**Kick-off: heavy-lift hexacopter cargo drone**

Crews who supply mountain huts, pylons and building sites need to lift loads where no truck can reach and a helicopter isn't justified. We will build them an electric hexacopter that carries its load on a sling. Plan for 100 aircraft a year.

Targets:
- Payload 200 kg on the sling.
- Hover with full payload for 0.36 h, to empty batteries, drawing 77 kW.
- Peak lift at least 1.4 times the take-off weight.
- After the loss of any one motor it must stay level and land.
- Mass ready to fly, without payload, at most 270 kg.
- Rotor tips inside a 5 m circle.
- For the road, it stands in a truck body 2.2 m wide and 1.4 m high. The crew folds it by hand without tools. The 1.4 m also holds in flying order.
- Touchdown at 1 m/s without damage.
- Outdoor use, IP55.

It must fit what the crews already own:
- Chargers for lithium packs of 68.4 V nominal. One person changes the packs, so none may weigh more than 30 kg.
- Slings that end in a link of 16 mm wire. The load must come off in flight, on command and at full weight, within 2 s. A loss of power must not drop it.
- At least 400 mm clear height under the release, open or shut, with the aircraft on the ground.

Someone standing beside the aircraft, and someone with a remote control, must each be able to cut the power to the motors.

We have our own assembly hall, machine shop and test field. Suppliers nearby cover metal cutting and forming, castings, plastics, rubber, composites, surface treatment, wiring and circuit boards. Motors, batteries and avionics can be bought.

The designer's answer:

**What has to be lifted**

I set the rated mass without payload at 220 kg. My tally by groups comes to 241 kg, so I size on the heavier figure: 441 kg at take-off, or 4,326 N. Each of the six arms carries 721 N in hover.

One rotor per arm is the simplest layout. If one stops, however, the opposite arm must be unloaded too, and the other four carry 1,081 N each. Two rotors per arm leave something working on every arm. Twelve rotors side by side would also do. Inside a 5 m circle their discs shrink to 1.03 m, with 10.0 m² in all. Six stacked pairs of 1.44 m have 9.8 m², so the ring of twelve gains nothing and doubles the arms and folds. I stack them, one above and one below each arm end.

The rotor axes lie 1,500 mm out, and neighbouring pods are 1,500 mm apart. The tips then span 4,440 mm. The front and rear pods are canted 4 degrees, which leaves about 46 mm between the closest discs.

Both rotors of a pod turn the same way, and the hand alternates from pod to pod, so three pods cancel the torque of the other three. Counter-rotation within a pod would save about 3% of power by my estimate, but needs both blade hands on one pod. I prefer four identical blades per pod. The lower rotor runs 7% faster to make up for the swirl it works in: about 1,885 rpm above and 2,017 below.

**Motors and blades**

Each propeller sits directly on an outrunner motor rated 27 N m, with 46 N m at peak. I estimate 29.5 N m in loaded hover and 690 kg of lift at peak torque. After a motor failure, the damaged pod and its opposite can give 500 N each and the others 831 N. A rotor alone in clean air gives an estimated 415 N at hover torque and must then give 500 N, which takes 29.5 × 500/415 = 36 N m. That is enough to land on, not to carry on with.

The shaft runs in two 6004 bearings, 36 mm between centres. Forward flight bends it by an estimated 73 N m, so the bearings see 73/0.036 = 2.0 kN. The 20 mm shaft is solid through the bearing next to the propeller and sees 93 MPa there.

We need 2,400 blades a year, which suits injection moulding. Glass-filled nylon alone would have to carry an estimated 10 kN of pull at 2,600 rpm. I mould it round a 2.5 mm spring-steel tang that runs behind the leading edge. The tang takes the pull and moves the centre of mass forward, which puts estimated flutter at 3,300 rpm warm and damp. Carbon blades would resist fatigue better and remain the fallback.

**Which way the arms fold**

Peak thrust on a pod is 1,126 N, a sixth of about 690 kg. At a hinge 755 mm inboard that gives 850 N m. Folding upward puts this moment on the latch and makes the folded aircraft about 1.9 m high. Folding sideways puts it on the ends of an upright pin. Also, the arm reaches 836 mm past its hinge, while neighbouring hinges are only 745 mm apart.

So the arms fold down. The pin lies 48 mm below the tube's axis, and thrust presses the faces shut at the top: 850/0.080 = 10.6 kN, which is 47 MPa in the 12 mm pin in double shear. The latch holds only the arm's weight, about 88/0.096 = 0.9 kN at rest and more at touchdown. A lever swings a roller behind a set screw that leans so that the load pulls the lever shut, and a sprung trigger is the second lock.

Folding down sets the height of the aircraft. With the arm axes at 1,025 mm, a hanging arm clears the ground by 140 mm.

The outer tube is 60 x 2 mm 7075 and sees about 145 MPa where it leaves the fold. The inner tube is 60 x 3 and sees about 155 MPa at the root, against a yield of about 500. All twelve tubes weigh about 8 kg. Carbon would save less than 4 kg of 441, so I keep aluminium.

**Hub, batteries and legs**

Two 5 mm 7075 plates, 84 mm apart, hold the root blocks. Each arm puts 1,126 × 1.09/0.084 = 14.6 kN into a plate, about 13 kN after its own weight is taken off. Two 8 mm dowels a face pass this on, at 163 MPa in the plate's holes. Eight spacers keep the compressed upper plate from buckling.

The hover target asks for 77 × 0.36 = 27.7 kWh. Four packs of 68.4 V and 102 Ah hold 27.9 kWh at 26 kg each; three packs of the same total would weigh 35 kg each. They slide into a bent 5052 bay under the hub and plug in blind.

The legs are 30 x 4 mm 7075 tube, splayed 21 degrees to skids 1,180 mm apart. Two cross rails carry the cargo plate on rubber sleeves.

The sling hangs on a hook that the load itself swings open. A bolt holds only the hook's tail, with 570 of the 1,962 N. Drawing the bolt takes an estimated 480 N, and the actuator gives 750 N. Its ball screw has a holding brake, so a power loss leaves the bolt in.

**How the pieces are made**

Root blocks, fold halves, pod halves and saddles come in hundreds a year with constant sections, so each family gets its own extrusion, then machining. Plates are laser-cut, tubes sawn and drilled in jigs, and motor bases and bells turned. The canopy is almost 1 m across and needed 100 times a year: vacuum-formed ASA, with 3 degrees of draft on its skirt.

**Current and leads**

Hover draws 77,000/68.4 = 1,126 A, or 94 A a motor. Each pack has a 500 A fuse and a 700 A latching contactor; each controller has a 200 A fuse and 25 mm² leads. The leads cross the fold low in the bore, near the pin. Folding still draws them out by 48 to 67 mm, so bows in the hub store at least 80 mm. The converters' two minus leads climb as they leave the minus ring and clear its edge by about 2.6 mm; led out flat, they would pass 0.1 mm from it and could chafe. The stop button and the stop receiver trip the contactors.

**Assembly and service**

Roots, bay, contactors and bus rings go on the lower plate, with each arm's harness. The landing frame follows, and the upper plate closes the hub before any arm hangs on it. Then come folds, tubes, latches, lamps and pods. Each motor is built closed on the bench and screwed to its pod through holes in its bell. Avionics, canopy, packs and gates come last. Packs leave through the end gates, which have captive screws.

**Check against the brief**

- Payload 200 kg: sized for; to be tested.
- Hover 0.36 h at 77 kW: 27.9/77 = 0.36 h, without reserve; to be tested. The shafts alone take 12 × 29.5 N m × 204 rad/s = 72 kW, so motors and controllers must reach 94% together. That isn't shown, and their losses have to be worked out before release.
- Peak lift 1.4 times: 690/441 = 1.56, and an estimated 1.41 with warm, damp blades; to be tested.
- Motor loss: balances on paper; to be tested.
- Mass 270 kg: met, 220 kg rated, 241 kg by tally.
- 5 m circle: met, 4.44 m.
- Truck body: met, within a 1.93 m circle. Height is 1.21 m flying and 1.23 m folded with the levers standing.
- Folding without tools: met. A hand trigger and a lever free each arm, which weighs 88/0.755 = 117 N at the pod.
- Touchdown at 1 m/s: an estimated 340 MPa in the legs; to be tested, with the latches.
- IP55: to be tested. I trust the hub's foam seals least.
- Chargers: met, 68.4 V.
- Packs of 30 kg at most: not shown. My 26 kg takes 6,977/26 = 268 Wh/kg with case and BMS, at 280 A in hover; a pack supplier must confirm both.
- Sling link: 16 mm wire just fits the hook, with 1 mm or less to the fork beside it; to be tested with the crews' slings.
- Release within 2 s: the stroke takes 1 s; to be tested under load.
- No drop on a loss of power: the actuator's brake holds the bolt; to be tested.
- Clear height 400 mm: met, 492 mm with the hook hanging open.
- Power cut by remote: receiver fitted; range to be tested.
- Power cut from beside the aircraft: missed by the button while the rotors turn. It hangs under the hub, 310 mm from the centre and inside the ring of rotors, so it can be reached safely only when they stand still. So the stop receiver is bought with two paired transmitters, and whoever stands beside the aircraft must carry the second; to be tested with the first. Whether that will do is a question for the buyer, and still open.

The weak spots are mine. Loaded hover is about 9% over the motors' rated torque. They must be rated for at least 33 N m, a good tenth above my estimate (29.5 × 1.1 = 32.5), by better cooling or a longer stator. The nylon at the blade's neck reaches its estimated fatigue limit at 80 km/h, so whirl and fatigue tests come before flight. The neck must first be thickened to leave a margin, and flutter worked out again. The folding arm has no buffer and must be lowered by hand, and no sensor reports an open latch. Each fold needs a damper that slows a dropped arm, and each latch a switch that keeps the motors from starting while it is open. The damper's torque and mounting have to be worked out, and so do the switch's place and its lead into the hub. The trigger spring's estimated fatigue factor is only 0.84 at 100,000 strokes. It needs thinner wire or more coils, with its force and fatigue worked out afresh.

**Not yet in the model that follows**

- These hold up its release: motors, blade necks, dampers, latch switches and trigger springs.
- Added mass: peak lift with warm, damp blades leaves room for only about 3 kg (441 × 1.41/1.4 = 444 kg). Hover time leaves only about 2 kg, since power grows with mass to the power of 1.5 (441 × (27.9/27.7)^(2/3) = 443 kg). Whatever these changes weigh beyond that must be saved elsewhere.

design.py (build123d, millimetres) builds the pieces and their assembly, and ends with product, the parts list, where each made piece names the folder of its shop programs. Its other words: bodies: what moves as one, the first standing still; joins: how the copies of a body hold; joints: a tree, each at 0 in the pose drawn; stops: copies that meet at the end of a range; springs: their two ends; cables: drawn only; order: each copy with the way it comes from, and how far; show: about six seconds of the product at work; carries: the load of its use; yearly: how many are made in a year; spec: the ratings, loads, sizes and flows of such a product; drives: what moves each axis; tools: tool points with their payload; balances: it walks, flies, swims or balances. Part 1 of 4:

FILE: design.py
"""Heavy-lift hexacopter: six drop-folding arms, twelve direct-drive rotors, battery bay and cargo release."""

import functools
import math
from bisect import bisect

from build123d import *


# ---------------------------------------------------------------- layout
ARM_Z = 1025                         # arm axes above the floor
ARM_ANGLES = range(0, 360, 60)       # the nose lies toward -y, between the last two
FOLD_R, POD_R = 745, 1500
CANT = 4
CANTS = (0, -CANT, CANT, 0, -CANT, CANT)     # front and rear pods lean toward the centre plane
HANDS = (-1, 1, -1, 1, -1, 1)                # 1: both rotors of the pod turn anticlockwise from above; neighbouring pods cancel each other's torque
LOWER_TRIM = 1.07                            # a lower rotor runs so much faster than the upper one, to make up for its swirl
PARKED = ((5, 1), (3, 5), (6, -1), (6, 4), (5, 5), (4, 6), (2, 1), (2, 4), (0, 5), (-1, 5), (2, 3), (2, 3))
CLEAR = {3: 3.4, 4: 4.5, 5: 5.5, 6: 6.6, 8: 9}    # clearance holes
CLINCH = {5: (6.4, 8.7, 2), 6: (8.7, 11, 4)}      # self-clinching nuts: shank, body, height
LEAD = 0.5                           # lead-in chamfers

# ---------------------------------------------------------------- hub (z from the arm axes)
HUB_GAP, PLATE_T = 84, 5
HUB_IN, HUB_OUT = HUB_GAP / 2, HUB_GAP / 2 + PLATE_T
UPPER_INSET, LOWER_INSET = 9, 7       # of the plates, from the skirt's lower edge
SKIRT_SEAL_INSET, HUB_SEAL_T = 0.7, 6            # closed-cell foam, which the canopy's skirt squeezes by a quarter
ARM_SEAL_W = (109, 97)                          # at its foot and at its top
TUBE_D, INNER_WALL, OUTER_WALL = 60, 3, 2
SOCKET_D, SLEEVE_D = 60.2, 70
ROOT_FROM, TUBE_FROM, ROOT_TO, NOSE_TO, ROOT_D, NOSE_D, ROOT_CORE = 360, 363, 468, 507, 72, 69, 56
ROOT_SCREW_R, ROOT_SCREW_Y, ROOT_RAIL, ROOT_THREAD = (372, 448), 24, 12, (6, 14)
ROOT_DOWEL_R, ROOT_DOWEL, DOWEL_HOLE = 410, (8, 20), 8.1      # two dowels in each face pass the arm's 13 kN to the plates
PRESS_REAM = 0.02                    # a pressed dowel's hole is reamed so much under size
ROOT_BOLT_R, CRUSH_D, CRUSH_L = 414, 10, 53
POST_AT, POST_D, POST_BORE, POST_SPIGOT = ((232, 288), (365, 57)), 14, 7, (10, 3)      # the canopy's screws come up through the posts
SPACER_AT, SPACER_THREAD = ((190, 45), (22, 232)), (6, 14)    # they keep the upper plate from buckling at full thrust
FUSE_SLOT, KEY_HOLES = (170, 32), (12, 8)                     # fuses and terminals are reached through the upper plate
GLAND_AT, GLAND_HOLE = [(-13, -290), (13, -290)], 12.2        # M12 cable glands

# ---------------------------------------------------------------- canopy
CANOPY_WALL, SKIRT_DRAFT, SKIRT_Z, DECK_Z = 2.1, 3, -50, 57
CANOPY_FLAT, LOBE_ROOT, LOBE_R, LOBE_END = 385, 92, 489, 48
NOTCH_W, NOTCH_Z = 74, 45
CROWN_Z, CROWN_R, TIER_Z = 120, 1350, 50
DECK_ROUND, TIER_ROUND, TIER_BLEND, LOBE_ROUND, LOBE_BLEND = 10, 10, 6, 18, 50
DOME = [(145, -348), (358, 0), (150, 350), (-150, 350), (-358, 0), (-145, -348)]
SHOULDER = [(60, -295), (122, -295), (250, -75), (250, -20), (110, -20)]
TIERS = (      # plan, the height at which it is taken, draft, rise over the crown
    (DOME, DECK_Z, 35, 0),
    (SHOULDER, 100, 30, 20),
    ([(-x, y) for x, y in SHOULDER[::-1]], 100, 30, 20),
    ([(32, -260), (32, 150), (-32, 150), (-32, -260)], 115, 35, 17),           # spine
    ([(132, -336), (128, -215), (-128, -215), (-132, -336)], DECK_Z, 15, 26),  # the nose's cheeks
    ([(104, -358), (106, -188), (-106, -188), (-104, -358)], DECK_Z, 15, 43),  # its cowl
)
ANTENNA_X, ANTENNA_D, ANTENNA_H, ANTENNA_HOLE = 382, 27, 73, 12.5
ANTENNA_STUD, ANTENNA_WASHER = 16, (37, 13, 3)     # ISO 7093

# ---------------------------------------------------------------- fold joint (x outward from the split)
FOLD_IN, FOLD_OUT, FOLD_BORE = 95, 100, 54
SHOULDER_IN, SHOULDER_OUT = 20, 22
LAND, KEEL_W, RIB_W, TONGUE_W, FORK_W = 35.5, 40, 10, 20, 20.2
PIN_Z, KNUCKLE_R, GUSSET, COVE_R = -48, 12, 34, 5.5
FOLD_PIN_D, BUSH_D, BUSH_L = 12, 14, 10           # ISO 3547 wrapped bushes in an H7 bore
PINCH_L, PINCH_W, PINCH_Z, PINCH_SCREW_Z, PINCH_AT = 40, 24, -53, -44, (10, 28)
SLIT_W, SLIT_R, SLIT_Z, SLIT_RUN = 2, 40, -66, 32
LOCATE_IN, LOCATE_OUT, LOCATE_HOLE = -70, 55, 5.2
LATCH_Z, LEVER_X, TRIGGER_X, LATCH_PIN_D, LATCH_PLAY = 52, -12, 98, 6, 0.1
LUG_R, HORN_X, HORN_Z, ROLLER_D, ROLLER_Z = 7.5, 16, 57, 12, 48
# The roller bears on a hard set screw, which sets the latch's grip. The screw leans 3.5 degrees more than the line from pivot to roller,
# so the arm's weight pulls the lever shut, and the roller must be lifted over the edge of the screw's point
ANVIL, ANVIL_LEAN, ANVIL_DROP, ROLLER_X = (6, 16), 10, 2, 23
LINER_WALL, LINER_L, LINER_PROUD = 3, 18, 0.3     # rubber keeps the leads off the split's edges, and seals the locked split
LEVER_W, CHANNEL_W, WEB_FROM, WEB_Z, LEVER_TOP, LEVER_END = 22, 11.2, -10, 61, 65, 120
WAVE_WASHER, TRIGGER_W = (12, 6.4, 0.5), 10.8     # DIN 137: one on each side of the lug keeps the open lever up
CATCH_Z, CATCH_TOP, CATCH_DEPTH, CATCH_GAP, TAIL_Z, TAIL_END = 41, 45, 3.5, 5, 50, 138
SPRING_X, SPRING_D, SPRING_WIRE, SPRING_COILS, SPRING_FREE = 111, 8, 1, 6, 22      # 7 N at the trigger's tail
SPRING_HOLE, TRIGGER_SEAT, LEVER_SEAT = 8.7, 4, 2
SPRING_L = WEB_Z - TAIL_Z + TRIGGER_SEAT + LEVER_SEAT
TRIGGER_SWING = math.degrees(math.atan2(WEB_Z - LATCH_Z, LEVER_END - TRIGGER_X) + math.asin((LATCH_Z - TAIL_Z) / math.hypot(WEB_Z - LATCH_Z, LEVER_END - TRIGGER_X)))

# ---------------------------------------------------------------- pod (x outward from the rotor axis)
POD_FROM, POD_TO, POD_W, POD_TOP, POD_SPLIT = -80, 56, 66, 44, 0.5
EAR_W, EAR_TOP, POD_SCREW_X, POD_SCREW_Y = 92, 13.5, (-62, 38), 39.5
STEP_X, STEP_Z, TONGUE_SCREW = -56, 35, (-69, 25)
POD_LOCATE_X, POD_LOCATE_Z, SEAT_D = 45, 37, 10.5
BASE_THREAD, TONGUE_THREAD, ESC_THREAD = (8, 14), (5, 10), (4, 10)     # size and depth
ESC_X, ESC_L, ESC_W, ESC_H, ESC_POCKET, ESC_WALL, ESC_BEVEL = -180, 144, 66, 33, 24, 3, 8
TRAY_T, ESC_SCREW, ESC_BOSS = 4, (66, 27), 6
FIN_GAP, FIN_DEPTH, FIN_PITCH, FINS, FIN_FROM = 4, 6, 7, 6, -30
ESC_Z = STEP_Z + TRAY_T
PORT_X, PORT_D = -227, 25            # cable port through tube, saddle and tray
PORT_BUSH = (24.9, 22, 13)
# The saddle carries the tray's tail; bonded on with epoxy, it takes the tube's bending past the port
SADDLE_FROM, SADDLE_TO, SADDLE_W, SADDLE_SCREWS = -263, -180, 44, [(-257.5, -17), (-257.5, 17)]
PHASE_Z, PHASE_PITCH, PHASE_HOLE, PHASE_D = 52, 11, 8, 6
MODULE, CAPACITORS = (116, 56, 12), (82, 23)      # the capacitors' end is deeper
POWER_PLUG, PLUG_NOSE, PLUG_KEY = (21, 11, 10), 6, (-7, 7)       # supply and throttle; it passes the port bush
PHASE_PLUG = (9, 16, 8)              # grip and its length, and how deep the pin goes into the controller
LAMP_D, LAMP_H, LENS_WALL, LAMP_BOARD_D, LAMP_SCREW_R, LAMP_FLOOR, LAMP_SPIGOT = 78, 25, 2.5, 44, 16, 2, 20
BOARD_T = 1.6

# ---------------------------------------------------------------- motor (z from its mounting face), inside
MOTOR_D, STATOR_D, STATOR_BORE, STATOR_Z, STATOR_H, TEETH, POLES = 150, 138, 104, 22, 30, 36, 42
BASE_PCD, BASE_FLOOR, BASE_TOP, BASE_HUB_R, BASE_POCKET_R, BASE_RIB = 70, 8, 54, 25, 47.5, 5
BASE_PILOT, BASE_VENT_AT = (50, 2), (11, 38.5)      # the vents open beside the pod, and drain the upper motor
BEARING = (20, 42, 12)               # 6004 with C3 play, in N7 seats; the journal is k5 in the outer bearing and slides through the inner one
BEARING_Z = (6, BASE_TOP - BEARING[2])
BEARING_CORNER, JOURNAL_FILLET = 0.6, 0.5      # the fillet at the shaft's shoulder clears the 6004's corner
SPACER_D, SPACER_BORE, SPACER_COLLAR = 26, 20.2, (35, 3)      # between the inner rings: it takes the press force past the balls
RING_Z, RING_H, RING_BORE = 18, 40, 144
BELL_TOP, FLANGE_Z, FLANGE_TOP, HUB_PCD, PILOT_D = 70, 56, 66, 34, 20
COVER_D, COVER_T, ACCESS_D = 144, 1, 21           # the cover shuts the holes through which the closed motor is screwed to its pod
CAP_TOP = BELL_TOP - COVER_T
VANES, VANE_GAP, VANE_R, VANE_Z = 18, 14, 56, 59  # the bell's rim is a radial fan; its gaps also drain the lower motor
CLIP_D, CLIP_T, CLIP_GROOVE = 19, 1.2, 1.3        # DIN 471 for a 20 mm shaft
SHRINK, BELL_RIM = 0.08, 52.5        # interference of the stator on the base and of the ring on the bell
BASE_PROFILE = [(48, 0), (54, 12), (54, STATOR_Z), ((STATOR_BORE + SHRINK) / 2, STATOR_Z), ((STATOR_BORE + SHRINK) / 2, BASE_TOP - 1), (STATOR_BORE / 2 - 1, BASE_TOP)]
BELL_PROFILE = [((RING_BORE + SHRINK) / 2 - LEAD, BELL_RIM), ((RING_BORE + SHRINK) / 2, BELL_RIM + LEAD), ((RING_BORE + SHRINK) / 2, RING_Z + RING_H),
                (MOTOR_D / 2, RING_Z + RING_H), (MOTOR_D / 2, CAP_TOP - 1), (MOTOR_D / 2 - 1, CAP_TOP)]
BELL_HOLLOW = [(69, BELL_RIM), (69, VANE_Z), (VANE_R, VANE_Z), (VANE_R, FLANGE_TOP)]

# ---------------------------------------------------------------- propeller, 57 inch (x along the blade from its pivot)
PIVOT_R, BLADE_ROOT_R, BLADE_ROOT_T, CUFF_L = 56, 20, 14, 44
WASHER_T, WASHER_D, CLAMP_T, CLAMP_W, CLAMP_PLATE_T = 1, 36, 10, 46, 4
BLADE_PIN_D, BLADE_HOLE, BLADE_SCREW_HOLE = 14, 14.1, 8.2     # a screw clamps the pivot sleeve solid between clamp and plate
DISC_SPRING, DISC_FITTED = (28, 14.2, 0.8), 1.2               # DIN 2093 C, 1.8 high when free: 730 N on the friction washers
CLAMP_GAP = BLADE_ROOT_T + 2 * WASHER_T + DISC_FITTED
CLAMP_H, BLADE_Z = CLAMP_T + CLAMP_GAP, BELL_TOP + CLAMP_T + WASHER_T + BLADE_ROOT_T / 2
# A steel tang runs through the blade behind its leading edge. It takes the 10 kN pull to the pivot and brings each section's
# centre of mass to 29% of the chord, which puts flutter at 4000 rpm (3300 warm and damp)
TANG_T, TANG_R, TANG_SEAT, TANG_PIN, TANG_PIN_X = 2.5, 17, 18, 4, 22
TANG_KEY, TANG_KEY_XS = 3, range(136, 617, 16)          # the melt runs through these holes and locks the blade on the tang
TANG_PROP, TANG_PROP_XS = 2.5, (192, 336, 480, 608)     # marks of the pins that hold the tang in the mould
BLADE_HEEL = 19                      # a flat that keeps the gate's stub off the clamp
BLADE_ROWS = (     # station, leading edge, trailing edge, thickness, pitch angle, camber in % of the chord, the tang's front and back
    (24, 17, -17, 13, 0, 0, 17, -17), (56, 21, -22, 13, 0, 0, 18, -5), (88, 30, -36, 9, 9, 2, 24, 6), (120, 39, -54, 7.4, 16.5, 4, 32.5, 20),
    (152, 43, -67, 7, 21, 5, 36.5, 26), (184, 44, -72, 7, 22, 5, 37.5, 28), (216, 43, -66, 7, 21.5, 4.5, 36.5, 27), (312, 38, -54, 7, 19, 2.5, 32, 23),
    (408, 32, -46, 7, 17.5, 1.5, 27, 18), (504, 27, -39, 6.8, 15.5, 1, 22, 14), (600, 22, -31, 6.2, 14, 1, 18, 11), (632, 20, -28, 6, 13.5, 1, 16, 10),
    (664, 13, -22, 3.5, 13, 1, 10, 5))
BLADE_STEP, TRAILING_T = 16, 1
# The section's control points: along the chord, half thickness, camber. Twelve rotors lift 440 kg at a mean 1950 rpm, and 690 kg at the motors' peak torque
CHORD_POINTS, THICKNESS_POINTS, CAMBER_POINTS = (0, 0.015, 0.33, 1), (0.14, 0.92, 0.14), (0, 0.7, 1.5, 0)

# ---------------------------------------------------------------- landing frame
LEG_D, LEG_BORE, SPLAY, LEG_Y = 30, 30.2, 21, 238
LEG_WALL, RAIL_WALL = 4, 2           # a touchdown at 1 m/s bends the legs to 340 MPa; skids as the rails
SKID_X, SKID_Z, SKID_L, CAP_D, CAP_L = 590, 25, 960, 50, 55
RAIL_Z = 628
SIN, COS = math.sin(math.radians(SPLAY)), math.cos(math.radians(SPLAY))
LEG_L, RAIL_AT = (ARM_Z - HUB_OUT - SKID_Z) / COS, (RAIL_Z - SKID_Z) / COS     # along the leg from the skid
FITTING_D, FITTING_W = 40, 38
FOOT = (60, 50, 32)                  # head of the leg socket
SOCKET_L, SOCKET_FLOOR, SOCKET_BOLT, SOCKET_SCREW, SOCKET_THREAD = 95, 35, 65, 18, (6, 14)
TEE_L, TEE_FACE, TEE_BOSS, TEE_FLOOR, TEE_BOLT, TEE_LEG_BOLT = 76, 34, 84, 26, 60, -22
SKID_TEE_L, SKID_TEE_TOP, SKID_TEE_BOSS, SKID_TEE_FLOOR, SKID_TEE_BOLT = 60, 22, 70, 18, 48
RAIL_L = 2 * (SKID_X - RAIL_AT * SIN - TEE_FLOOR)
RAIL_SLEEVE_D, RAIL_SLEEVE_L, RAIL_CLAMP_X = 42, 420, (-200, -97, 97, 200)
RAIL_CLAMP_D, RAIL_CLAMP_T, JAW_L, JAW_H, JAW_SCREW = 52, 12, 50, 14, 40
JAW_SLIT = 0.6                       # the cargo plate's screw draws it shut, and is then tightened on solid metal

# ---------------------------------------------------------------- cargo release
CARGO_L, CARGO_W, CARGO_T, CARGO_Z = 430, 416, 6, RAIL_Z + JAW_H
BEAM_W, BEAM_H, BEAM_L, BEAM_BOLT_Y, BEAM_THREAD = 25, 38, 400, 171, (8, 16)
# The sling hangs on a hook that the load swings open. The bolt holds only the hook's tail, with 570 N of the 1962 (y along the beam, z from its underside).
CLEVIS_W, CLEVIS_H, CLEVIS_BRIDGE, CLEVIS_END, CLEVIS_COVE, CLEVIS_BORE_Z, CLEVIS_THREAD = 40, 50, 14, 34, 7.5, -36, (8, 14)
GUIDE_FROM, GUIDE_TO, FORK_FROM, CLEVIS_SLOT = 58, 90, 9, 10.4          # the bolt's guide lies toward -y, the hook's fork toward +y
HOOK_Y, HOOK_Z, HOOK_T, HOOK_DEPTH, HOOK_SEAT_R, HOOK_TAIL, HOOK_PLAY = 20, -38, 10, 16, 9, 54, 0.2
RELEASE_D, RELEASE_TIP, RELEASE_TAIL, RELEASE_STROKE = 12, 44, 108, 30
ACTUATOR_Y, ACTUATOR_L, ACTUATOR_W, ACTUATOR_SCREW_Y, RELEASE_PIN_Y, RELEASE_PIN_HOLE = 142, 110, 40, (150, 192), 102, 4.2
RADAR_AT, RADAR = (120, 60), (70, 50, 18)

# ---------------------------------------------------------------- battery bay (z from its underside)
BAY_L, BAY_W, BAY_Z, BAY_T, BAY_BEND = 680, 350, 692, 2.5, 2.5
BAY_H = ARM_Z - HUB_OUT - BAY_Z
BAY_FLANGE, BAY_FLANGE_L, BAY_SCREW_X, BAY_SCREW_Y = 27, 600, (-280, -125, 125, 280), 190
BAY_EAR_Z, BAY_EAR_H = (90, 215), 40
BAY_SLOT, BAY_SLOT_R, BAY_SLOT_Z, BAY_SLOT_PITCH, BAY_SLOTS = (44, 150), 18, 170, 88, 7
DIVIDER_T, DIVIDER_H, DIVIDER_RIM, DIVIDER_SCREW_X, DIVIDER_THREAD = 8, BAY_H - BAY_T, 20, (-300, -110, 110, 300), (5, 12)
PACK, PACK_X, PACK_Y = (302, 166, 272), 185, 88
GATE_PAD, GATE_MIDDLE_Z = (140, 30, 6), 150                                 # the pads press the packs into their sockets
GUIDE, GUIDE_X, GUIDE_SCREW, GUIDE_POINT = (290, 20, 10), 190, 110, 20      # a strip over each pack keeps it down
RUNNER_Y, PACK_LIFT, RUNNER_PLAY = 50, 0.5, 1                               # two more run in its grooves, centre it and key it
GRIP_ZS, GRIP, GRIP_LIP = (55, 195), (36, 110, 34), (6, 14)
RETAINER = (11, 8, 6)                                                       # of a captive gate screw: body, shank, height

# ---------------------------------------------------------------- electrics
INLET_X, INLET_MINUS_Y, INLET_PLUS_Y, INLET_SCREW_Y = 19, 68, 108, (44, 132)
INLET_COLLAR = (64, 23, 4)           # it insulates the posts where they pass the plate
SEAL_RIM, SEAL_T = 9, 3              # foam round the socket's mouth; the pack squeezes it to 2
FUSE_L, FUSE_T, CONTACTOR_X, FUSE_Z = 51, 2, 112, -24
MINUS_Z, PLUS_Z, BUS_T, BUS_W = -14, 10, 4, 30
MINUS_R, PLUS_R = 68, 155
BRANCH_X, BRANCH_Y, INSULATOR_D, LUG_TURN = 153, 22, 16, 60      # each controller's fuse lies between the plus ring and an insulator
STOP_Y, SWITCH_Y, STOP_HOLE, SWITCH_KEY = 310, 262, 22.5, 3      # IEC 60947-5-1 panel holes; the switch's has a keyway
LINK, LINK_AT = (14, 100), [(-70, -300), (70, 300), (-70, 300)]      # antennas that point down: two for the radio, one for the stop receiver
HUB_BOARD, STANDOFF_H = (132, 132), 8
BOARD_SCREWS = [(0, 0), (0, 48), (0, -50), (56, 22), (-56, 22), (52, -54), (-52, -54)]
ARM_PLUGS, PACK_PLUG_AT = [(56, 2), (24, 56), (-24, 56), (-56, 2), (-24, -56), (24, -56)], (32, 11)
BOARD_PLUGS = {"converter 1": (52, 57), "converter 2": (-52, 57), "computer 1": (17, -36), "computer 2": (-17, -36),
               "stop": (12, 33), "stop receiver": (-12, 33), "release": (53, -36), "radar": (-53, -36)}
COMPUTER_Y, COMPUTER, DAMPER_AT, DAMPER_H = -175, (80, 100, 26), (48, 38), 12
BOX_R, BOX, BOX_SCREW, STOP_BOX_Y = 170, (80, 50, 24), 47, 175
HOLDER_AT, HOLDER, HOLDER_SCREW = (62, 78), (28, 14, 14), 20
LEAD_X, LEAD_Z, CLIP_BASE = -220, (765, 936), 2      # the two leads that run down the bay's front wall
ARM_CLIP_R = 180                     # a clip on the upper plate takes the pull of each arm's signal leads off their plug


def cos(degrees):
    return math.cos(math.radians(degrees))


def sin(degrees):
    return math.sin(math.radians(degrees))


def turned(point, degrees):
    return point[0] * cos(degrees) - point[1] * sin(degrees), point[0] * sin(degrees) + point[1] * cos(degrees)


def quartered(x, y):
    return [(x, y), (-x, y), (-x, -y), (x, -y)]


def inset(points, by):
    """An anticlockwise polygon with all its sides moved inward."""
    out = []
    for a, b, c in zip([points[-1], *points], points, [*points[1:], points[0]]):
        u, v = (Vector(b) - Vector(a)).normalized(), (Vector(c) - Vector(b)).normalized()
        out.append(tuple(Vector(b) + Vector(-u.Y - v.Y, u.X + v.X) * (by / (1 + u.dot(v))))[:2])
    return out


LOBE_ROOT_R = (CANOPY_FLAT - LOBE_ROOT * sin(30)) / cos(30)
HUB_OUTLINE = [turned(p, a) for a in ARM_ANGLES for p in ((LOBE_ROOT_R, -LOBE_ROOT), (LOBE_R, -LOBE_END), (LOBE_R, LOBE_END), (LOBE_ROOT_R, LOBE_ROOT))]
ROOT_SCREWS = [(r, y) for r in ROOT_SCREW_R for y in (-ROOT_SCREW_Y, ROOT_SCREW_Y)]
HUB_SCREWS = [turned(p, a) for a in ARM_ANGLES for p in ROOT_SCREWS]
ROOT_DOWELS = [(ROOT_DOWEL_R, y) for y in (-ROOT_SCREW_Y, ROOT_SCREW_Y)]
HUB_DOWELS = [turned(p, a) for a in ARM_ANGLES for p in ROOT_DOWELS]
POSTS_AT, SPACERS_AT = ([p for at in places for p in quartered(*at)] for places in (POST_AT, SPACER_AT))
LEG_TOP_X = SKID_X - LEG_L * SIN
LEG_SCREWS = [(x + u, y + v) for x, y in quartered(LEG_TOP_X, LEG_Y) for u, v in quartered(SOCKET_SCREW, SOCKET_SCREW)]
BAY_SCREWS = [(x, y) for x in BAY_SCREW_X for y in (-BAY_SCREW_Y, BAY_SCREW_Y)]
INLET_SCREWS = [p for y in INLET_SCREW_Y for p in quartered(INLET_X, y)]
CONTACTOR_FEET = [(0, -36), (0, 36)]
CONTACTOR_SCREWS = [(x + u, y + v) for x, y in quartered(CONTACTOR_X, INLET_PLUS_Y) for u, v in CONTACTOR_FEET]
DAMPERS_AT = [(x, COMPUTER_Y + y) for x, y in quartered(*DAMPER_AT)]
BOX_ANGLES = (30, 150, 210, 330)     # two converters, the radio, the RTK receiver
BOX_SCREWS = [turned((BOX_R + u, 0), a) for a in BOX_ANGLES for u in (-BOX_SCREW, BOX_SCREW)] + [(u, STOP_BOX_Y) for u in (-BOX_SCREW, BOX_SCREW)]
HOLDERS_AT = quartered(*HOLDER_AT)[:2]
HOLDER_SCREWS = [(x + u, y) for x, y in HOLDERS_AT for u in (-HOLDER_SCREW, HOLDER_SCREW)]
MINUS_FEEDS, PLUS_FEEDS = quartered(INLET_X, INLET_MINUS_Y), quartered(CONTACTOR_X, INLET_PLUS_Y)
GUIDE_SCREWS = [(x + u, y) for x, y in quartered(GUIDE_X, PACK_Y) for u in (-GUIDE_SCREW, GUIDE_SCREW)]
RUNNERS_AT = [at for y in (-RUNNER_Y, RUNNER_Y) for at in quartered(GUIDE_X, PACK_Y + y)]
RUNNER_SCREWS = [(x + u, y) for x, y in RUNNERS_AT for u in (-GUIDE_SCREW, GUIDE_SCREW)]
MINUS_TAPS = [turned((MINUS_R, 0), a) for a in ARM_ANGLES]
PACK_PLUGS = quartered(*PACK_PLUG_AT)
PLUS_TAPS, INSULATORS_AT = ([turned((x, y), a) for a in ARM_ANGLES for y in (-BRANCH_Y, BRANCH_Y)] for x in (BRANCH_X, BRANCH_X + FUSE_L))
BASE_SCREWS = quartered(BASE_PCD / 2 * cos(45), BASE_PCD / 2 * sin(45))
BASE_VENTS = quartered(*BASE_VENT_AT)
ROTOR_SCREWS = quartered(HUB_PCD / 2 * cos(45), HUB_PCD / 2 * sin(45))
PIVOTS = [(PIVOT_R, 0), (-PIVOT_R, 0)]
ON_BASE = (Align.CENTER, Align.CENTER, Align.MIN)
UNDER_TOP = (Align.CENTER, Align.CENTER, Align.MAX)
ALONG_X, ALONG_Y = (0, 90, 0), (90, 0, 0)


def revolved(profile):
    """A turned piece from its section, as (radius, z)."""
    with BuildPart() as piece:
        with BuildSketch(Plane.XZ):
            Polygon(*profile, align=None)
        revolve(axis=Axis.Z)
    return piece.part


def ring(outside, bore, high, z=0):
    return revolved([(bore / 2, z), (outside / 2, z), (outside / 2, z + high), (bore / 2, z + high)])


def tube(d, wall, x0, x1, holes=()):
    """A tube along x. holes: x, diameter, angle about x from the top, and whether both walls are drilled."""
    with BuildPart() as piece:
        with BuildSketch(Plane.YZ.offset(x0)):
            Circle(d / 2)
            Circle(d / 2 - wall, mode=Mode.SUBTRACT)
        extrude(amount=x1 - x0)
        for x, size, angle, both in holes:
            with Locations(Location((x, 0, 0), (angle, 0, 0))):
                Cylinder(size / 2, 2 * d, align=Align.CENTER if both else ON_BASE, mode=Mode.SUBTRACT)
    return piece.part


def socket_bore(d, depth):
    """A bore from z = 0 downward, with its lead-in."""
    return revolved([(0, 0), (d / 2 + LEAD, 0), (d / 2, -LEAD), (d / 2, -depth), (0, -depth)])


def blind_thread(d, depth):
    """A tapped hole from z = 0 downward."""
    return revolved([(0, 0), (d / 2, 0), (d / 2, -depth), (0, -depth)])


def holes_sketch(*groups):
    """Round holes, in groups of (diameter, places)."""
    with BuildSketch() as sketch:
        for d, places in groups:
            with Locations(*places):
                Circle(d / 2)
    return sketch.sketch


# ================================================================ hub
def plate_outline(by):
    """The canopy's plan, cut off at the root blocks' shoulders."""
    plan = canopy_plan(by)
    with BuildSketch() as outline:
        add(plan)
        RegularPolygon(ROOT_TO, 6, major_radius=False, rotation=30, mode=Mode.INTERSECT)
    return outline.sketch


def hub_plate(by, holes, slots):
    """slots: length, width, middle, angle."""
    outline = plate_outline(by)
    with BuildPart() as plate:
        with BuildSketch():
            add(outline)
            for length, width, at, angle in slots:
                with Locations(at):
                    SlotOverall(length, width, rotation=angle, mode=Mode.SUBTRACT)
        extrude(amount=PLATE_T)
        extrude(holes_sketch((CLEAR[6], HUB_SCREWS + SPACERS_AT), (DOWEL_HOLE, HUB_DOWELS), *holes), amount=PLATE_T, mode=Mode.SUBTRACT)
    return plate.part


UPPER_TAPPED = {4: DAMPERS_AT + BOX_SCREWS + HOLDER_SCREWS, 3: BOARD_SCREWS}
LOWER_TAPPED = {5: CONTACTOR_SCREWS, 6: INSULATORS_AT}


def make_upper_hub_plate():
    windows = [(200, 80, turned((285, 0), a + 30), a + 120) for a in ARM_ANGLES] + [(*FUSE_SLOT, (0, y), 0) for y in (-INLET_PLUS_Y, INLET_PLUS_Y)]
    cable_ways = [(90, 18, turned((265, 0), a), a) for a in ARM_ANGLES] + [(64, 26, (x * (ANTENNA_X - 18), 0), 0) for x in (-1, 1)]
    for_keys = zip(KEY_HOLES, (MINUS_TAPS + PLUS_TAPS + INSULATORS_AT + MINUS_FEEDS + PLUS_FEEDS, CONTACTOR_SCREWS + INLET_SCREWS))
    return hub_plate(UPPER_INSET, [(POST_SPIGOT[0] + 0.2, POSTS_AT), *for_keys, *UPPER_TAPPED.items()], windows + cable_ways)


def make_lower_hub_plate():
    inlets = [(INLET_COLLAR[0] + 0.6, INLET_COLLAR[1] + 0.6, at, 90) for at in quartered(INLET_X, PACK_Y)]
    clear = [(CLEAR[6], LEG_SCREWS + BAY_SCREWS + POSTS_AT), (CLEAR[5], INLET_SCREWS + [(x, 0) for x in DIVIDER_SCREW_X]),
             (CLEAR[4], GUIDE_SCREWS), (GLAND_HOLE, GLAND_AT + LINK_AT), (STOP_HOLE, [(0, STOP_Y), (0, SWITCH_Y)])]
    return hub_plate(LOWER_INSET, [*clear, *LOWER_TAPPED.items()], [*inlets, (8, SWITCH_KEY + 0.2, (0, SWITCH_Y + 10), 90)])


def make_skirt_seal():
    """It lies along the lower plate's edge, from one arm to the next."""
    outside, plate = plate_outline(SKIRT_SEAL_INSET), canopy_plan(LOWER_INSET)
    with BuildPart() as seal:
        with BuildSketch():
            add(outside)
            add(plate, mode=Mode.SUBTRACT)
            Polygon((0, 0), (2 * LOBE_R, 0), turned((2 * LOBE_R, 0), 60), align=None, mode=Mode.INTERSECT)
        extrude(amount=HUB_SEAL_T)
    return seal.part


def make_arm_seal():
    """It closes the canopy's lobe round the root block's nose; y is up."""
    (foot, top), low, high = ARM_SEAL_W, -HUB_OUT - 1, DECK_Z - 1
    with BuildPart() as seal:
        with BuildSketch() as outline:
            Polygon((-foot / 2, low), (foot / 2, low), (top / 2, high), (-top / 2, high), align=None)
            fillet(outline.vertices().group_by(Axis.Y)[-1], DECK_ROUND)
            Circle(NOSE_D / 2 - 0.5, mode=Mode.SUBTRACT)
        extrude(amount=HUB_SEAL_T)
    return seal.part


def root_section():
    with BuildSketch(Plane.YZ) as section:
        Circle(ROOT_D / 2)
        Rectangle(SLEEVE_D, HUB_GAP, mode=Mode.INTERSECT)
        with Locations((-ROOT_SCREW_Y, 0), (ROOT_SCREW_Y, 0)):
            Rectangle(ROOT_RAIL, HUB_GAP)
        Circle(ROOT_CORE / 2, mode=Mode.SUBTRACT)
    return section.sketch


def make_root_block():
    with BuildPart() as block:
        extrude(root_section().moved(Pos(ROOT_FROM, 0, 0)), amount=ROOT_TO - ROOT_FROM, dir=(1, 0, 0))
        with BuildSketch(Plane.YZ.offset(ROOT_TO)):
            Circle(NOSE_D / 2)
        extrude(amount=NOSE_TO - ROOT_TO)
        with Locations(Location((NOSE_TO, 0, 0), ALONG_X)):
            add(socket_bore(SOCKET_D, NOSE_TO - TUBE_FROM), mode=Mode.SUBTRACT)
        with Locations(*[Rot(flip, 0, 0) * Pos(x, y, HUB_IN) for flip in (0, 180) for x, y in ROOT_SCREWS]):
            add(blind_thread(*ROOT_THREAD), mode=Mode.SUBTRACT)
        with Locations(*[Rot(flip, 0, 0) * Pos(x, y, HUB_IN) for flip in (0, 180) for x, y in ROOT_DOWELS]):
            Cylinder((ROOT_DOWEL[0] - PRESS_REAM) / 2, ROOT_DOWEL[1] - PLATE_T + 1, align=UNDER_TOP, mode=Mode.SUBTRACT)
        with Locations((ROOT_BOLT_R, 0, 0)):
            Cylinder(CLEAR[6] / 2, ROOT_D, rotation=ALONG_Y, mode=Mode.SUBTRACT)
    return block.part


INNER_TUBE = (TUBE_D, INNER_WALL, TUBE_FROM, FOLD_R - SHOULDER_IN, [(ROOT_BOLT_R, CLEAR[6], 90, True), (FOLD_R + LOCATE_IN, LOCATE_HOLE, 0, False)])
CRUSH_SLEEVE = (CRUSH_D, 1.5, -CRUSH_L / 2, CRUSH_L / 2)


def make_inner_tube():
    return tube(*INNER_TUBE)


def make_crush_sleeve():
    return tube(*CRUSH_SLEEVE)


POST_END = HUB_IN + POST_SPIGOT[1]
POST_PROFILE = [(POST_D / 2, HUB_IN), (POST_SPIGOT[0] / 2, HUB_IN), (POST_SPIGOT[0] / 2, POST_END - LEAD), (POST_SPIGOT[0] / 2 - LEAD, POST_END)]
COLLAR_H = DECK_Z - CANOPY_WALL - HUB_OUT


def make_hub_post():
    return revolved([(POST_BORE / 2, -HUB_IN), (POST_D / 2, -HUB_IN), *POST_PROFILE, (POST_BORE / 2, POST_END)])


def make_plate_spacer():
    with BuildPart() as spacer:
        Cylinder(POST_D / 2, HUB_GAP)
        with Locations(*[Rot(flip, 0, 0) * Pos(0, 0, HUB_IN) for flip in (0, 180)]):
            add(blind_thread(*SPACER_THREAD), mode=Mode.SUBTRACT)
    return spacer.part


def make_bonding_nut():
    return revolved([(3, 0), (7, 0), (7, COLLAR_H - 1.2), (11.5, COLLAR_H - 1.2), (11.5, COLLAR_H), (3, COLLAR_H)])


def canopy_plan(by):
    """The six-lobed outline, so far inside the skirt's lower edge."""
    with BuildSketch() as plan:
        Polygon(*inset(HUB_OUTLINE, by), align=None)
        corners = plan.vertices().sort_by_distance((0, 0, 0))
        fillet(corners[:12], LOBE_BLEND + by)
        fillet(plan.vertices().sort_by_distance((0, 0, 0))[-12:], LOBE_ROUND - by)
    return plan.sketch


def canopy_tier(plan, level, draft, rise, wall):
    """A crowned block with drafted sides."""
    with BuildPart() as tier:
        with Locations((0, 0, CROWN_Z + rise - CROWN_R)):
            Sphere(CROWN_R - wall, rotation=(0, 90, 0))
        with Locations((0, 0, TIER_Z)):
            Box(2 * LOBE_R, 2 * LOBE_R, 200, align=ON_BASE, mode=Mode.INTERSECT)
        for a, b in zip(plan, [*plan[1:], plan[0]]):
            along = (Vector(b) - Vector(a)).normalized()
            split(bisect_by=Plane((*a, level), z_dir=(along.Y * cos(draft), -along.X * cos(draft), sin(draft))).offset(-wall), keep=Keep.BOTTOM)
        fillet(tier.edges().filter_by(lambda e: e.center().Z > TIER_Z + 1), TIER_ROUND - wall)
    return tier.part


@functools.cache
def canopy_body(wall, below=0):
    """The canopy as a solid, wall inside its skin, its skirt run on by below."""
    with BuildPart() as body:
        plan = canopy_plan(wall - below * sin(SKIRT_DRAFT) / cos(SKIRT_DRAFT))
        extrude(plan.moved(Pos(0, 0, SKIRT_Z - below)), amount=DECK_Z - wall - SKIRT_Z + below, taper=SKIRT_DRAFT)
        fillet(body.edges().group_by(Axis.Z)[-1], DECK_ROUND - wall)
        for tier in TIERS:
            add(canopy_tier(*tier, wall))
            fillet(body.edges(Select.NEW), TIER_BLEND + wall)
    return body.part


def make_canopy():
    with BuildPart() as canopy:
        add(canopy_body(0))
        add(canopy_body(CANOPY_WALL, 5), mode=Mode.SUBTRACT)
        with PolarLocations(LOBE_R, 6), Locations((0, 0, NOTCH_Z)):
            Box(60, NOTCH_W, 120, align=UNDER_TOP, mode=Mode.SUBTRACT)
        with Locations((ANTENNA_X, 0, DECK_Z), (-ANTENNA_X, 0, DECK_Z)):
            Cylinder(ANTENNA_HOLE / 2, 10, mode=Mode.SUBTRACT)
    return canopy.part


# ================================================================ fold joint
def fold_section():
    """The extruded section that both halves are cut from."""
    with BuildSketch(Plane.YZ) as section:
        Circle(SLEEVE_D / 2)
        Rectangle(LEVER_W + 2, LAND, align=(Align.CENTER, Align.MIN))
        Rectangle(RIB_W, LATCH_Z + LUG_R + 1, align=(Align.CENTER, Align.MIN))
        Rectangle(KEEL_W, KNUCKLE_R + 1 - PIN_Z, align=(Align.CENTER, Align.MAX))
        Circle(FOLD_BORE / 2, mode=Mode.SUBTRACT)
    return section.sketch


def fold_side(way, length):
    """Side outline of the inner (way -1) or outer (way 1) half."""
    end, heel = way * length, -LAND - PIN_Z
    lug = end - way * PINCH_L
    slope = math.degrees(math.atan2(heel, GUSSET) + math.asin(KNUCKLE_R / math.hypot(heel, GUSSET)))
    with BuildSketch(Plane.XZ) as side:
        Polygon(*[(0, PIN_Z), (way * KNUCKLE_R * sin(slope), PIN_Z - KNUCKLE_R * cos(slope)), (way * GUSSET, -LAND),
                  (lug, -LAND), (lug, PINCH_Z), (end, PINCH_Z), (end, LAND), (0, LAND)][::way], align=None)
        with Locations((0, PIN_Z)):
            Circle(KNUCKLE_R)
        corners = [(way * GUSSET, -LAND), (lug, -LAND)]
        if way > 0:      # the tongue's heel, the horn with its hollow, and the catch
            hollow, catch = ROLLER_Z - ROLLER_D / 2, length - 14
            Polygon((-heel, PIN_Z - KNUCKLE_R), (0, PIN_Z - KNUCKLE_R), (0, PIN_Z), (-KNUCKLE_R * cos(16), PIN_Z + KNUCKLE_R * sin(16)), (-heel, PIN_Z), align=None)
            Polygon((0, LAND), (40, LAND), (30, hollow), (HORN_X, hollow), (HORN_X, HORN_Z - 2), (HORN_X - 2, HORN_Z), (2, HORN_Z), (0, HORN_Z - 2), align=None)
            Polygon((catch - 10, LAND), (length, LAND), (length, CATCH_TOP - 2), (length - 2, CATCH_TOP), (catch, CATCH_TOP), align=None)
            corners += [(40, LAND), (HORN_X, hollow), (catch - 10, LAND)]
        else:            # the lever's lug
            flank = math.degrees(math.atan2(LATCH_Z - LAND, -LEVER_X) + math.asin(LUG_R / math.hypot(LATCH_Z - LAND, LEVER_X)))
            Polygon((2 * LEVER_X, LAND), (0, LAND), *[(LEVER_X + x * LUG_R * sin(flank), LATCH_Z + LUG_R * cos(flank)) for x in (1, -1)], align=None)
            with Locations((LEVER_X, LATCH_Z)):
                Circle(LUG_R)
            corners += [(2 * LEVER_X, LAND)]
        fillet([v for v in side.vertices() if any(math.dist((v.X, v.Y), c) < 0.01 for c in corners)], COVE_R)
        with Locations((0, PIN_Z + KNUCKLE_R + COVE_R)):
            Circle(COVE_R, mode=Mode.SUBTRACT)       # relief for the cutter, and drain
    return side.sketch


def pinch_screws(way, length):
    return [way * (length - x) for x in PINCH_AT]


def fold_half(way, length, shoulder, locate):
    end = way * length
    with BuildPart() as half:
        extrude(fold_section(), amount=length + 1, both=True)
        extrude(fold_side(way, length), amount=SLEEVE_D, both=True, mode=Mode.INTERSECT)
        with Locations(Location((end, 0, 0), (0, 90 * way, 0))):
            add(socket_bore(SOCKET_D, length - shoulder), mode=Mode.SUBTRACT)
        with Locations(*[(end, y * (PINCH_W / 2 + 10), -LAND) for y in (-1, 1)]):
            Box(2 * (PINCH_L + COVE_R + 1), 20, 30, align=UNDER_TOP, mode=Mode.SUBTRACT)
        with BuildSketch(Plane.XZ):
            with Locations((end, SLIT_Z)):
                SlotCenterToCenter(2 * SLIT_RUN, 2 * SLIT_R)
        extrude(amount=SLIT_W / 2, both=True, mode=Mode.SUBTRACT)
        with Locations(*[(x, 0, PINCH_SCREW_Z) for x in pinch_screws(way, length)]):
            Cylinder(CLEAR[5] / 2, PINCH_W, rotation=ALONG_Y, align=UNDER_TOP, mode=Mode.SUBTRACT)
            Cylinder(2.5, PINCH_W, rotation=ALONG_Y, align=ON_BASE, mode=Mode.SUBTRACT)
        with Locations((locate, 0, 0)):
            Cylinder(2.5, LAND, align=ON_BASE, mode=Mode.SUBTRACT)
    return half.part


def make_inner_fold_half():
    with BuildPart() as half:
        add(fold_half(-1, FOLD_IN, SHOULDER_IN, LOCATE_IN))
        with Locations((0, 0, -LAND)):
            Box(2 * (GUSSET + 5), FORK_W, 30, align=UNDER_TOP, mode=Mode.SUBTRACT)
        with Locations((0, 0, PIN_Z)):
            Cylinder(FOLD_PIN_D / 2, KEEL_W, rotation=ALONG_Y, mode=Mode.SUBTRACT)
        with Locations((LEVER_X, 0, LATCH_Z)):
            Cylinder((LATCH_PIN_D + LATCH_PLAY) / 2, RIB_W, rotation=ALONG_Y, mode=Mode.SUBTRACT)
    return half.part


ANVIL_TIP = Location((ROLLER_X, 0, ROLLER_Z), (0, ANVIL_LEAN - 90, 0)) * Pos(-ANVIL_DROP, 0, ROLLER_D / 2)      # its z runs back along the screw


def make_outer_fold_half():
    with BuildPart() as half:
        add(fold_half(1, FOLD_OUT, SHOULDER_OUT, LOCATE_OUT))
        with Locations(*[(0, y * (TONGUE_W / 2 + 10), -LAND) for y in (-1, 1)]):
            Box(2 * (GUSSET + 5), 20, 30, align=UNDER_TOP, mode=Mode.SUBTRACT)
        with Locations((0, 0, PIN_Z)):
            Cylinder(BUSH_D / 2, KEEL_W, rotation=ALONG_Y, mode=Mode.SUBTRACT)
        with Locations(ANVIL_TIP * Pos(0, 0, -3)):
            Cylinder(ANVIL[0] / 2, ROLLER_X, align=ON_BASE, mode=Mode.SUBTRACT)
        with Locations((FOLD_OUT, 0, CATCH_Z)):
            Box(2 * CATCH_DEPTH, 2 * RIB_W, CATCH_GAP, align=UNDER_TOP, mode=Mode.SUBTRACT)
    return half.part


def make_plain_bush():
    bore, r = FOLD_PIN_D / 2 + 0.015, BUSH_D / 2 + 0.02
    return revolved([(bore, 0), (r - 0.3, 0), (r, 0.8), (r, BUSH_L), (bore, BUSH_L)])


FOLD_LINER = (FOLD_BORE, LINER_WALL, -LINER_PROUD, LINER_L)


def make_fold_liner():
    return tube(*FOLD_LINER)


LATCH_PINS = [(LEVER_X, LATCH_Z), (ROLLER_X, ROLLER_Z), (TRIGGER_X, LATCH_Z)]
LEVER_NOSE, LEVER_LOW = LEVER_X - LATCH_Z + LAND, ROLLER_Z - 7      # the open lever stands on its nose


def make_lock_lever():
    with BuildPart() as lever:
        with BuildSketch(Plane.XZ) as side:
            Polygon((LEVER_NOSE, LATCH_Z), (LEVER_X - 3, LATCH_Z - 8), (8, LATCH_Z - 8), (16, LEVER_LOW),
                    (30, LEVER_LOW), (44, LATCH_Z), (76, LATCH_Z), (90, LATCH_Z - 7), (106, LATCH_Z - 7),
                    (LEVER_END, WEB_Z - 2), (LEVER_END, LEVER_TOP), (LEVER_NOSE, LEVER_TOP), align=None)
            fillet(side.vertices().filter_by(lambda v: v.X < LEVER_END - 1), 5.5)
        extrude(amount=LEVER_W / 2, both=True)
        with Locations((0, 0, WEB_Z)):
            Box(400, CHANNEL_W, 40, align=UNDER_TOP, mode=Mode.SUBTRACT)
        with BuildSketch():      # the web ends short of the nose, so that the lever can stand up
            with Locations((WEB_FROM - 20, 0)):
                RectangleRounded(40, CHANNEL_W, 3.1)
        extrude(amount=100, mode=Mode.SUBTRACT)
        with Locations(*[(x, 0, z) for x, z in LATCH_PINS]):
            Cylinder((LATCH_PIN_D - PRESS_REAM) / 2, LEVER_W, rotation=ALONG_Y, mode=Mode.SUBTRACT)
        with Locations((SPRING_X, 0, WEB_Z)):
            Cylinder(SPRING_HOLE / 2, 2 * LEVER_SEAT, mode=Mode.SUBTRACT)
    return lever.part


def make_wave_washer():
    return ring(*WAVE_WASHER)


def make_lock_roller():
    return ring(ROLLER_D, LATCH_PIN_D + LATCH_PLAY, RIB_W, -RIB_W / 2)

def make_lock_trigger():
    toe, brow = CATCH_Z - 0.4, CATCH_TOP + 1.5
    with BuildPart() as trigger:
        with BuildSketch(Plane.XZ) as side:
            Polygon((87, WEB_Z), (87, 54), (93, brow), (FOLD_OUT - 0.5, brow), (FOLD_OUT - 0.5, toe),
                    (FOLD_OUT - 3, toe), (FOLD_OUT - 3, toe - 1.5), (FOLD_OUT, LAND + 0.5), (105, LAND + 0.5),
                    (110, 44), (128, 44), (TAIL_END, 47), (TAIL_END, TAIL_Z), (106, TAIL_Z), (102, 57), (91, WEB_Z), align=None)
            fillet([v for v in side.vertices() if (round(v.X), round(v.Y)) in ((110, 44), (106, TAIL_Z), (102, 57))], 3.2)
            with Locations((FOLD_OUT - 0.5, (toe + brow) / 2)):
                Circle((brow - toe) / 2, mode=Mode.SUBTRACT)
        extrude(amount=TRIGGER_W / 2, both=True)
        with Locations((TRIGGER_X, 0, LATCH_Z)):
            Cylinder((LATCH_PIN_D + LATCH_PLAY) / 2, TRIGGER_W, rotation=ALONG_Y, mode=Mode.SUBTRACT)
        with Locations((SPRING_X, 0, TAIL_Z - TRIGGER_SEAT)):
            Cylinder(SPRING_HOLE / 2, 6, align=ON_BASE, mode=Mode.SUBTRACT)
    return trigger.part


def make_trigger_spring():
    return ring(SPRING_D, SPRING_D - 2 * SPRING_WIRE, SPRING_L)


def outer_tube(cant):
    """x from the rotor axis. Rolled over, a canted tube serves the pod that leans the other way."""
    locate = FOLD_R + LOCATE_OUT - POD_R
    holes = [(locate, LOCATE_HOLE, -cant, False), (locate, LOCATE_HOLE, 180 + cant, False), (PORT_X, PORT_D, 0, True), (POD_LOCATE_X, LOCATE_HOLE, 0, True)]
    return TUBE_D, OUTER_WALL, FOLD_R + SHOULDER_OUT - POD_R, POD_TO, holes


def make_outer_tube():
    return tube(*outer_tube(0))


def make_canted_outer_tube():
    return tube(*outer_tube(CANT))


# ================================================================ pod
def pod_section(top=POD_TOP):
    with BuildSketch(Plane.YZ) as section:
        with Locations((0, POD_SPLIT)):
            Rectangle(POD_W, top - POD_SPLIT, align=(Align.CENTER, Align.MIN))
            Rectangle(EAR_W, EAR_TOP - POD_SPLIT, align=(Align.CENTER, Align.MIN))
        chamfer(section.vertices().filter_by(lambda v: abs(v.X) > POD_W / 2 + 1), 1)
        Circle(TUBE_D / 2, mode=Mode.SUBTRACT)
    return section.sketch


TONGUE_SCREWS = [(TONGUE_SCREW[0], y * TONGUE_SCREW[1]) for y in (-1, 1)]


def make_pod_half():
    with BuildPart() as half:
        extrude(pod_section().moved(Pos(POD_FROM, 0, 0)), amount=POD_TO - POD_FROM, dir=(1, 0, 0))
        with Locations((STEP_X, 0, STEP_Z)):
            Box(50, EAR_W, 20, align=(Align.MAX, Align.CENTER, Align.MIN), mode=Mode.SUBTRACT)
        with BuildSketch(Plane.XY.offset(STEP_Z)):      # lightening pocket between the motor screws
            RectangleRounded(72, 30, 7.5)
            RectangleRounded(30, 56, 7.5)
        extrude(amount=20, mode=Mode.SUBTRACT)
        with Locations((0, 0, POD_TOP)):
            Cylinder(BASE_PILOT[0] / 2, BASE_PILOT[1] + 1, align=UNDER_TOP, mode=Mode.SUBTRACT)
        with Locations(*[(x, y, POD_TOP) for x, y in BASE_SCREWS]):
            add(blind_thread(*BASE_THREAD), mode=Mode.SUBTRACT)
        with Locations(*[(x, y, STEP_Z) for x, y in TONGUE_SCREWS]):
            add(blind_thread(*TONGUE_THREAD), mode=Mode.SUBTRACT)
        extrude(holes_sketch((CLEAR[6], [(x, POD_SCREW_Y) for x in POD_SCREW_X]), (6, [(x, -POD_SCREW_Y) for x in POD_SCREW_X]), (LOCATE_HOLE, [(POD_LOCATE_X, 0)])),
                amount=POD_TOP, mode=Mode.SUBTRACT)
        with Locations((POD_LOCATE_X, 0, POD_LOCATE_Z)):
            Cylinder(SEAT_D / 2, 10, align=ON_BASE, mode=Mode.SUBTRACT)
    return half.part


ESC_SCREWS = [(ESC_X + x, y) for x, y in quartered(*ESC_SCREW)]


def make_controller_tray():
    front = ESC_X + ESC_L / 2
    with BuildPart() as tray:
        with BuildSketch():
            with Locations(((SADDLE_FROM + STEP_X - 0.5) / 2, 0)):
                RectangleRounded(STEP_X - 0.5 - SADDLE_FROM, ESC_W, 5)
            with Locations(*[((front + POD_FROM) / 2, y * ESC_W / 2) for y in (-1, 1)]):
                Circle(12, mode=Mode.SUBTRACT)
        extrude(amount=TRAY_T)
        extrude(holes_sketch((CLEAR[4], ESC_SCREWS + SADDLE_SCREWS), (CLEAR[5], TONGUE_SCREWS), (PORT_D + 0.5, [(PORT_X, 0)])), amount=TRAY_T, mode=Mode.SUBTRACT)
    return tray.part


FIN_YS = [(k - (FINS - 1) / 2) * FIN_PITCH for k in range(FINS)]


def make_controller_cover():
    with BuildPart() as cover:
        with BuildSketch():
            RectangleRounded(ESC_L, ESC_W, ESC_BEVEL + 1)
        extrude(amount=ESC_H)
        chamfer(cover.edges().group_by(Axis.Z)[-1], ESC_BEVEL)
        with BuildSketch() as pocket:
            Rectangle(ESC_L - 2 * ESC_WALL, 2 * (ESC_SCREW[1] - ESC_BOSS + 1))
            Rectangle(2 * (ESC_SCREW[0] - ESC_BOSS), ESC_W - 2 * ESC_WALL)
            fillet(pocket.vertices().filter_by(lambda v: abs(v.X) > ESC_SCREW[0] or abs(v.Y) > ESC_SCREW[1]), 5.5)
        extrude(amount=ESC_POCKET, mode=Mode.SUBTRACT)
        with BuildSketch(Plane.XY.offset(ESC_H)):
            with Locations(*[(FIN_FROM + ESC_L / 2, y) for y in FIN_YS]):
                SlotOverall(ESC_L, FIN_GAP)
        extrude(amount=-FIN_DEPTH, mode=Mode.SUBTRACT)
        with Locations(*[Location((x, y, 0), (180, 0, 0)) for x, y in quartered(*ESC_SCREW)]):
            add(blind_thread(*ESC_THREAD), mode=Mode.SUBTRACT)
        with Locations(*[(ESC_L / 2, k * PHASE_PITCH, PHASE_Z - ESC_Z) for k in (-1, 0, 1)]):
            Cylinder(PHASE_HOLE / 2, 4 * ESC_WALL, rotation=ALONG_X, mode=Mode.SUBTRACT)
    return cover.part


def plug_outline(by=0):
    """Two power contacts side by side, and the throttle's lobe, which keys the plug."""
    with BuildSketch() as outline:
        SlotOverall(POWER_PLUG[0] - 2 * by, POWER_PLUG[1] - 2 * by, rotation=90)
        with Locations((PLUG_KEY[0], 0)):
            Circle(PLUG_KEY[1] / 2 - by)
    return outline.sketch


def make_speed_controller():
    socket = plug_outline(0.5).moved(Pos(PORT_X - ESC_X, 0, -MODULE[2]))
    with BuildPart() as module:
        Box(*MODULE, align=UNDER_TOP)
        with Locations(((MODULE[0] - CAPACITORS[0]) / 2, 0, 0)):
            Box(CAPACITORS[0], MODULE[1], CAPACITORS[1], align=UNDER_TOP)
        extrude(socket, amount=PLUG_NOSE, dir=(0, 0, 1), mode=Mode.SUBTRACT)
        with Locations(*[(MODULE[0] / 2, k * PHASE_PITCH, PHASE_Z - ESC_Z - ESC_POCKET) for k in (-1, 0, 1)]):
            Cylinder(PHASE_D / 2, 2 * PHASE_PLUG[2], rotation=ALONG_X, mode=Mode.SUBTRACT)
    return module.part


def make_controller_plug():
    grip, nose = plug_outline(), plug_outline(0.5)
    with BuildPart() as plug:
        extrude(grip, amount=POWER_PLUG[2], dir=(0, 0, -1))
        extrude(nose, amount=PLUG_NOSE, dir=(0, 0, 1))
    return plug.part


PHASE_PLUG_X = ESC_X + ESC_L / 2 + 1.5      # its grip stands on the grommet


def make_phase_plug():
    (grip, length, depth), r = PHASE_PLUG, PHASE_D / 2
    tip = ESC_X + MODULE[0] / 2 - depth - PHASE_PLUG_X
    return revolved([(0, tip), (r - LEAD, tip), (r, tip + LEAD), (r, 0), (grip / 2, 0), (grip / 2, length - 4), (r + 0.5, length), (0, length)])


def make_phase_grommet():
    lip, seat = PHASE_HOLE / 2 + 1, PHASE_HOLE / 2
    return revolved([(PHASE_D / 2, -1.5), (lip, -1.5), (lip, 0), (seat, 0), (seat, ESC_WALL), (lip, ESC_WALL), (lip, ESC_WALL + 1.5), (PHASE_D / 2, ESC_WALL + 1.5)])


def saddle_section():
    with BuildSketch(Plane.YZ) as section:
        with Locations((0, STEP_Z)):
            Rectangle(SADDLE_W, 13, align=(Align.CENTER, Align.MAX))
        Circle(SOCKET_D / 2, mode=Mode.SUBTRACT)
    return section.sketch


def make_tray_saddle():
    with BuildPart() as saddle:
        extrude(saddle_section().moved(Pos(SADDLE_FROM, 0, 0)), amount=SADDLE_TO - SADDLE_FROM, dir=(1, 0, 0))
        extrude(holes_sketch((PORT_D, [(PORT_X, 0)]), (4, SADDLE_SCREWS)), amount=STEP_Z, mode=Mode.SUBTRACT)
    return saddle.part


def make_port_bush():
    return ring(*PORT_BUSH)


LENS_DRAFT = math.tan(math.radians(1))
LAMP_RIM, LAMP_IN = LAMP_H - LENS_WALL, LAMP_D / 2 - LENS_WALL
LAMP_PROFILE = [(TUBE_D / 2 - OUTER_WALL - 0.6, -LAMP_SPIGOT), (TUBE_D / 2 - OUTER_WALL - 0.1, 0.5 - LAMP_SPIGOT), (TUBE_D / 2 - OUTER_WALL - 0.1, 0),
                (LAMP_IN - 0.1, 0), (LAMP_IN - 0.1 - (LAMP_RIM - 1) * LENS_DRAFT, LAMP_RIM - 1), (LAMP_IN - 1.5, LAMP_RIM)]
LAMP_BOWL = [(LAMP_IN - 2.5, LAMP_RIM), (31.5, 13), (LAMP_BOARD_D / 2 + 1, LAMP_FLOOR)]
LAMP_BACK, BOARD_HOLE_R = [(20, -LAMP_SPIGOT), (20, -4)], 6
LAMP_SCREWS = [(0, -LAMP_SCREW_R), (0, LAMP_SCREW_R)]


def make_lamp_reflector():
    with BuildPart() as body:
        add(revolved([*LAMP_PROFILE, *LAMP_BOWL, (BOARD_HOLE_R, LAMP_FLOOR), (BOARD_HOLE_R, LAMP_BACK[1][1]), *LAMP_BACK[::-1]]))
        with Locations(*LAMP_SCREWS):
            Cylinder(1.5, 12, mode=Mode.SUBTRACT)
        with Locations((-TUBE_D / 2, 0, POD_LOCATE_X - POD_TO)):
            Cylinder(2.5, 30, rotation=ALONG_X, mode=Mode.SUBTRACT)
    return body.part


def lens_outside():
    with BuildPart() as outside:
        Cone(LAMP_D / 2, LAMP_D / 2 - LAMP_H * LENS_DRAFT, LAMP_H, align=ON_BASE)
        fillet(outside.edges().sort_by(Axis.Z)[-1], 2)
        with BuildSketch(Plane.XY.offset(LAMP_H)):
            Circle(8)
            with PolarLocations(23, 14):
                Rectangle(22, 3)
        extrude(amount=0.5, taper=25)
    return outside.part


def lens_inside():
    with BuildPart() as inside:
        Cone(LAMP_IN, LAMP_IN - LAMP_RIM * LENS_DRAFT, LAMP_RIM, align=ON_BASE)
        fillet(inside.edges().sort_by(Axis.Z)[-1], 1)
    return inside.part


def make_lamp_lens():
    with BuildPart() as lens:
        add(lens_outside())
        add(lens_inside(), mode=Mode.SUBTRACT)
    return lens.part


def make_lamp_board():
    with BuildPart() as board:
        Cylinder(LAMP_BOARD_D / 2, BOARD_T, align=ON_BASE)
        extrude(holes_sketch((3.2, LAMP_SCREWS)), amount=BOARD_T, mode=Mode.SUBTRACT)
    return board.part


# ================================================================ motor
SEAT_R, WEB_R, WEB_ZS = BEARING[1] / 2 - 0.01, BEARING[1] / 2 - 3, (BEARING_Z[0] + BEARING[2], BEARING_Z[1])

FOOT_R, FOOT_Z = BASE_PILOT[0] / 2 - 0.03, -BASE_PILOT[1]
BASE_FOOT = [(FOOT_R - LEAD, FOOT_Z), (FOOT_R, FOOT_Z + LEAD), (FOOT_R, 0)]
